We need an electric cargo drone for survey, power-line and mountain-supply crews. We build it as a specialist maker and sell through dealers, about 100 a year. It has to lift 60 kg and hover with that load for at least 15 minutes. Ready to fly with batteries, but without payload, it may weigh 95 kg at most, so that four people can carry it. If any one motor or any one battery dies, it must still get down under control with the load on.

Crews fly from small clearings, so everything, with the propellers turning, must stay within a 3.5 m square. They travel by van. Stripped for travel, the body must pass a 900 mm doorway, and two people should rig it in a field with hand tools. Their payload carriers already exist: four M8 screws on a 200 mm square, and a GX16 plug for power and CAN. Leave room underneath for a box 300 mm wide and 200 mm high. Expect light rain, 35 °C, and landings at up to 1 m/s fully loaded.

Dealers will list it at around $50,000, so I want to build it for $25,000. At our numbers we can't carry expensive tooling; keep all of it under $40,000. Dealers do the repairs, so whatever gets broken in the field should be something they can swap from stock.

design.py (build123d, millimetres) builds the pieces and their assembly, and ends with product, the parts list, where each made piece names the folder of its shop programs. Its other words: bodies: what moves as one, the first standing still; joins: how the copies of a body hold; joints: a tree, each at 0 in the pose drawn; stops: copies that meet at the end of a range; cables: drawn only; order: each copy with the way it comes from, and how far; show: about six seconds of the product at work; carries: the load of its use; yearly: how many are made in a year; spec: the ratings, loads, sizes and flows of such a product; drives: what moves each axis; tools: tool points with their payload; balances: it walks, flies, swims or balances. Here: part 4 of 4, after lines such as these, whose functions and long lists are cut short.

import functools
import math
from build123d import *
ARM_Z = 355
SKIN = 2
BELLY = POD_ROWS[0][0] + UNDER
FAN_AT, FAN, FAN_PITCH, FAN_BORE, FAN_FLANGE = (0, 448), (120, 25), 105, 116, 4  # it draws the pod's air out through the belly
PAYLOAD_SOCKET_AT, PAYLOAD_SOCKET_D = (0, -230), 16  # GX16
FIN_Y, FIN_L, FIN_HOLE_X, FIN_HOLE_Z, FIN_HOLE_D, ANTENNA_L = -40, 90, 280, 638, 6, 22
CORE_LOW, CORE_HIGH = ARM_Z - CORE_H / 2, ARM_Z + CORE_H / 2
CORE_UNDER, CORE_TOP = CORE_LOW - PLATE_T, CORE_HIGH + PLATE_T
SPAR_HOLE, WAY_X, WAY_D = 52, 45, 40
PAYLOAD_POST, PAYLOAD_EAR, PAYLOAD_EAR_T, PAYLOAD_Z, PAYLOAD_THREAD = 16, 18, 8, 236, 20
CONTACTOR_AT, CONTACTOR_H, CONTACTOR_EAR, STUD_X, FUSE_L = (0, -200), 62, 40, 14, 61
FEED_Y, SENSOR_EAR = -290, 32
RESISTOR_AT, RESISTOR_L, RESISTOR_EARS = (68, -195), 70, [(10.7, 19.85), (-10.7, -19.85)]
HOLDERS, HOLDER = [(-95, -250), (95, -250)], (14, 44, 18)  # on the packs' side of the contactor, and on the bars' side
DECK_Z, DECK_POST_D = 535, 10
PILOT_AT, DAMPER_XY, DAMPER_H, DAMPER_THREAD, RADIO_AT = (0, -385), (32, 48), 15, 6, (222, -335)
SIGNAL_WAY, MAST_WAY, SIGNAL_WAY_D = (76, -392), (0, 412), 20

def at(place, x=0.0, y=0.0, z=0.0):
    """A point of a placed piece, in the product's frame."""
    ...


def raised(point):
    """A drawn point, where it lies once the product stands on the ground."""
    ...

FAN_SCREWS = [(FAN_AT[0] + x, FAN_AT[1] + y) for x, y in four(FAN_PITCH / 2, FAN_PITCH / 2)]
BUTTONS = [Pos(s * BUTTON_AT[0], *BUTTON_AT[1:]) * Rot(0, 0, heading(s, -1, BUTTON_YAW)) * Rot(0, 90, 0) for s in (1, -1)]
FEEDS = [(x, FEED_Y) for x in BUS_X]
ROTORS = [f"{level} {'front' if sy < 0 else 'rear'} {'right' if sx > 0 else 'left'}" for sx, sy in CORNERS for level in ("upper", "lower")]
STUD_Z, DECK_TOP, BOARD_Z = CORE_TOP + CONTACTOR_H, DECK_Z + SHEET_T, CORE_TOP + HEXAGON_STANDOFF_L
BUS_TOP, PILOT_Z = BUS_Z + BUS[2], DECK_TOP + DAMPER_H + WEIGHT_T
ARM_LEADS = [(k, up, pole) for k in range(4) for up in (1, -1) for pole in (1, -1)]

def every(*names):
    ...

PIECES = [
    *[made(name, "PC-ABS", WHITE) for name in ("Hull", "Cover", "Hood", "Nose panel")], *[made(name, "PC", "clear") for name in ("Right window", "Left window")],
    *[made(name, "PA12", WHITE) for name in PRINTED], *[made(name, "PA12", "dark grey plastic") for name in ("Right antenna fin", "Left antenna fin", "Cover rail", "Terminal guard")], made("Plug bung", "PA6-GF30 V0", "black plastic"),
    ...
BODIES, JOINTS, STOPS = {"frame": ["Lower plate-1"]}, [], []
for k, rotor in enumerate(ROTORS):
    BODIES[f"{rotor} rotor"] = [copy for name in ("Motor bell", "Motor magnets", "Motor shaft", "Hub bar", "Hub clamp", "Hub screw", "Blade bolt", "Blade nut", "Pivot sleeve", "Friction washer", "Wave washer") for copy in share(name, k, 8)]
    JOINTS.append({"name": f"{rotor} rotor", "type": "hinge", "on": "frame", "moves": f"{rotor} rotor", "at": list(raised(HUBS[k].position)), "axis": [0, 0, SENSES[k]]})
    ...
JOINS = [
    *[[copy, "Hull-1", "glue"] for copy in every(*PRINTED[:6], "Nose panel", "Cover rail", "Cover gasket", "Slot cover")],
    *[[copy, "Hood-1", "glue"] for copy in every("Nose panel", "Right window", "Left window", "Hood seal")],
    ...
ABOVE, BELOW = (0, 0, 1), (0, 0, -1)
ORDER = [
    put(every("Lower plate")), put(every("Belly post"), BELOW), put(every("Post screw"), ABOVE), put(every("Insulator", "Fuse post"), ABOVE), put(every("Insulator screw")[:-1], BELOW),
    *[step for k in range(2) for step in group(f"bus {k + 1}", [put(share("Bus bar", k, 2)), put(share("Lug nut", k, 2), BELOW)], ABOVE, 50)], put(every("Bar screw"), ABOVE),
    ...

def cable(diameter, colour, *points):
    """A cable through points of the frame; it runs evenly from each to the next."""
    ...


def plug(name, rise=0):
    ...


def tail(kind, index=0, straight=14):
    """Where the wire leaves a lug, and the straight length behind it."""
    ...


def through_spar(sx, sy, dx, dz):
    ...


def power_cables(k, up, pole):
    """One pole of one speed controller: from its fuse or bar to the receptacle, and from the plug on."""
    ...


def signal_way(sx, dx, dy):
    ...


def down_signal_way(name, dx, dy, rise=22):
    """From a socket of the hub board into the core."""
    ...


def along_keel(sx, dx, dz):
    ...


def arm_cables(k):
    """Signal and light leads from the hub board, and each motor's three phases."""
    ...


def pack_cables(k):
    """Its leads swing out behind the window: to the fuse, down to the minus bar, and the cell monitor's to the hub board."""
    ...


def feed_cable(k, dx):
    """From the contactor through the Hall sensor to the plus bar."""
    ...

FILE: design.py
def holder_cables(k, socket, way_in):
    """One of the hub board's two feeds: plus from a stud through its holder, minus from the bar."""
    (x, y), z, half, end = HOLDERS[k], CORE_TOP + HOLDER[2] / 2, HOLDER[1] / 2, tail("Bus tag", k, 10)
    hole = (FEEDS[1][0] + 12 * (2 * k - 1), FEED_Y)
    return [cable(2.5, "red", *tail("Stud tag", k, 22), *way_in, (x, y + half + 10, z), (x, y + half, z)),
            cable(2.5, "red", (x, y - half, z), (x, y - half - 10, z), (0.75 * x, -350, CORE_TOP + 48), plug(socket, 18), plug(socket)),
            cable(2.5, "black", *end, (end[1].X, end[1].Y - 30, ARM_Z + 22), (end[1].X, -200, ARM_Z + 26), (hole[0], FEED_Y + 20, ARM_Z + 26), (*hole, CORE_HIGH - 4), (*hole, CORE_TOP + 20),
                  (plug(socket)[0], -352, CORE_TOP + 46), plug(socket, 18), plug(socket))]


def up_to_deck(name, *end):
    x, y, _ = plug(name)
    return [plug(name), plug(name, 25), (x / 4, PILOT_AT[1] - 62, DECK_Z - 25), (x / 4, PILOT_AT[1] - 62, DECK_TOP + 6), *end]


# Rail 51.8 V (58.8 full), 390 A in a loaded hover (480 A with the packs run down), 1,090 A for seconds: four packs of 175 A, so that any three carry the hover,
#   16 mm2 each > fuse 750 A > latching contactor > 2 x 35 mm2 through the Hall sensor > bus bars 100 mm2. The contactor takes no current to stay shut, so a lost rail or plug does not open it.
#   Each motor: its own fuse of 100 A and speed controller, 80 A and 150 A peak (49 A from the bars in a loaded hover, 136 A at 23 N m), on 10 mm2 through the plugs at the arm's root,
#   with three phase leads and a signal pair from the hub board. No brakes, no encoders.
# The hub board has two feeds, each behind a 5 A holder and a suppressor: A from the packs through the left (arming) button, B from the bars. Each of its converters has its own fuse.
#   Rails 5 V A and 5 V B, 1 A, one from each feed: the flight controller's two inputs, and through it the satellite receiver. B also feeds the Hall sensor.
#   Rail 12 V link, 0.7 A, from either feed: receiver, radio and fan, each on its own resettable fuse. Rail 12 V lamps, 0.7 A: the four position lights, likewise.
#   The payload socket has the bars' voltage behind 1 A, and CAN. The packs' monitors report cell voltages and heat on CAN.
# Start: the arming button only wakes the avionics. On the pilot's command the flight controller switches in the 22 ohm precharge, compares bars and packs, and pulses the set coil.
# Stop: the transmitter's kill switch (through the receiver, past the flight controller), the flight controller or the right button pulses the reset coil, which cuts all eight drives.
#   While that button is in, precharge and set coil are barred and the bars are dead.
# Cooling: the fan moves 25 l/s, half of it in through the scoops and past the packs. These make 570 W in a loaded hover, and end 18 minutes of it 20 K warmer (23 K with the fan stopped).
# The antenna leads are long enough to lift the cover and pull their plugs.
RESISTOR_ENDS = [(RESISTOR_AT[0], RESISTOR_AT[1] + s * RESISTOR_L / 2, CORE_TOP + 8) for s in (-1, 1)]
TO_PRECHARGE = [(81, -300, CORE_TOP + 24), (40, -352, CORE_TOP + 42), plug("precharge", 18), plug("precharge")]
RADIOS = [("radio", 1, 30, 32, 13), ("receiver", -1, 26, 30, 11)]  # socket, side, half length, half width, height of the antenna socket
CABLES = [
    *[lead for ends in ARM_LEADS for lead in power_cables(*ends)], *[lead for k in range(4) for lead in arm_cables(k) + pack_cables(k)], feed_cable(0, -6), feed_cable(1, 6),
    *holder_cables(0, "pack", [(-26, -254, STUD_Z - 14), (-52, -248, CORE_TOP + 16), (-70, -222, CORE_TOP + 12), (-85, -220, CORE_TOP + 10)]),
    *holder_cables(1, "bus", [(44, -146, STUD_Z), (76, -152, STUD_Z - 20), (94, -185, CORE_TOP + 20)]),
    cable(2.5, "red", RESISTOR_ENDS[0], Vector(RESISTOR_ENDS[0]) + (0, -10, 0), *TO_PRECHARGE),
    cable(2.5, "red", RESISTOR_ENDS[1], *[Vector(RESISTOR_ENDS[1]) + step for step in ((0, 8, 0), (7, 16, 4), (15, 8, 9), (15, -40, 12))], *TO_PRECHARGE),
    cable(4, "black", plug("coil"), plug("coil", 18), (-10, -340, CORE_TOP + 38), (-4, -290, CORE_TOP + 22), (0, -250, CORE_TOP + 14), (0, CONTACTOR_AT[1] - 29, CORE_TOP + 14)),
    cable(3, "grey", plug("sensor"), plug("sensor", 40), (48, -365, CORE_TOP + 56), (FEEDS[0][0], -338, CORE_TOP + 16), (FEEDS[0][0], FEED_Y - 26, CORE_TOP + 9)),
    *[cable(3.5, "red", plug(name), plug(name, 35), (s * 120, -400, 490), (s * 225, -395, 480), (s * 240, -335, 440), at(button, z=-52), at(button, z=-37)) for name, s, button in zip(("stop", "arming"), (1, -1), BUTTONS)],
    *[cable(d, colour, *up_to_deck(name, (x, PILOT_AT[1] - 60, PILOT_Z + 7), (x, PILOT_AT[1] - 47, PILOT_Z + 11))) for name, d, colour, x in (("pilot", 5, "grey", 0), ("pilot power A", 3, "red", -12), ("pilot power B", 3, "red", 12))],
    *[cable(3, "red", plug(name), plug(name, 45), (s * 105, -400, DECK_Z - 25), (s * 135, -375, DECK_TOP + 4), (s * (RADIO_AT[0] - half), RADIO_AT[1] - 10, DECK_TOP + 10)) for name, s, half, *_ in RADIOS],
    *[cable(3, "grey", (s * 23, PILOT_AT[1] + 20, PILOT_Z + 10), (s * 100, -350, DECK_TOP + 24), (s * (RADIO_AT[0] - half), RADIO_AT[1], DECK_TOP + 14)) for _, s, half, *_ in RADIOS],
    *[cable(2.8, "black", (s * RADIO_AT[0], RADIO_AT[1] + half + 8, DECK_TOP + height), (s * RADIO_AT[0], -250, DECK_TOP + 20), (s * 205, 110, 562), (s * 235, 150, 564), (s * 265, 110, 568),
            (s * FIN_HOLE_X, FIN_Y + 14, 586), (s * FIN_HOLE_X, FIN_Y, FIN_HOLE_Z - ANTENNA_L)) for _, s, _, half, height in RADIOS],
    cable(4, "black", (0, PILOT_AT[1] + 47, PILOT_Z + 10), (0, PILOT_AT[1] + 63, PILOT_Z + 2), (0, PILOT_AT[1] + 65, DECK_Z - 15), (60, -365, 470), *signal_way(1, 5, 0),
          *along_keel(1, 0, 11), (16, MAST_WAY[1] - 14, ARM_Z + 16), *[(*MAST_WAY, z) for z in (CORE_HIGH - 3, CORE_TOP + 20, DECK_Z)]),
    cable(4, "black", *down_signal_way("payload", -5, 0), *through_spar(1, -1, 0, -11)[::-1], (25, -272, CORE_LOW + 16), *[(*PAYLOAD_SOCKET_AT, BELLY + rise) for rise in (45, 14)]),
    cable(3, "red", *down_signal_way("fan", 5, 0), *along_keel(-1, 0, 11), (-WAY_X, 394, ARM_Z), *[(FAN_SCREWS[3][0] + 7, FAN_SCREWS[3][1] - 4, z) for z in (CORE_LOW + 8, BELLY + SKIN + FAN[1])]),
]

product = {
    "name": "Heavy-lift coaxial multirotor",
    "yearly": 100,
    "pieces": {name: entry for piece in PIECES for name, entry in piece.items()},
    "bodies": BODIES,
    "joins": JOINS,
    "joints": JOINTS,
    "stops": STOPS,
    # At 2,700 rpm a rotor takes 21 N m and lifts 420 N, a pair 1.6 times that: 274 kg in all. With the full payload it hovers at 1,950 rpm and 11 N m.
    "drives": [{"joint": f"{rotor} rotor", "by": [f"Motor stator-{k + 1}", f"Motor magnets-{k + 1}"], "rated": 12, "peak": 23, "speed": 2700 * 6} for k, rotor in enumerate(ROTORS)],
    "tools": [{"on": "Payload post-1", "at": list(raised((0, 0, PAYLOAD_Z))), "payload_kg": 60}],
    "balances": True,
    "cables": CABLES,
    "order": ORDER,
    "carries": [{"on": every("Payload post"), "newtons": 590}],
    "show": [{"move": {joint["name"]: 60 for joint in JOINTS if "range" in joint}, "seconds": 1}, {"move": {joint["name"]: 0 for joint in JOINTS if "range" in joint}, "seconds": 1},
             {"move": {f"{rotor} rotor": 360 for rotor in ROTORS}, "seconds": 1.5, "steady": True}, {"move": {f"{rotor} rotor": 2160 for rotor in ROTORS}, "seconds": 3, "steady": True}],
    "spec": {"grams": 72000, "volts": 58.8,
             "loads": [{"on": "Hub bar-1", "newtons": 420, "way": list(ABOVE)}, {"on": "Handle-1", "newtons": 250, "way": list(ABOVE)}]},
}
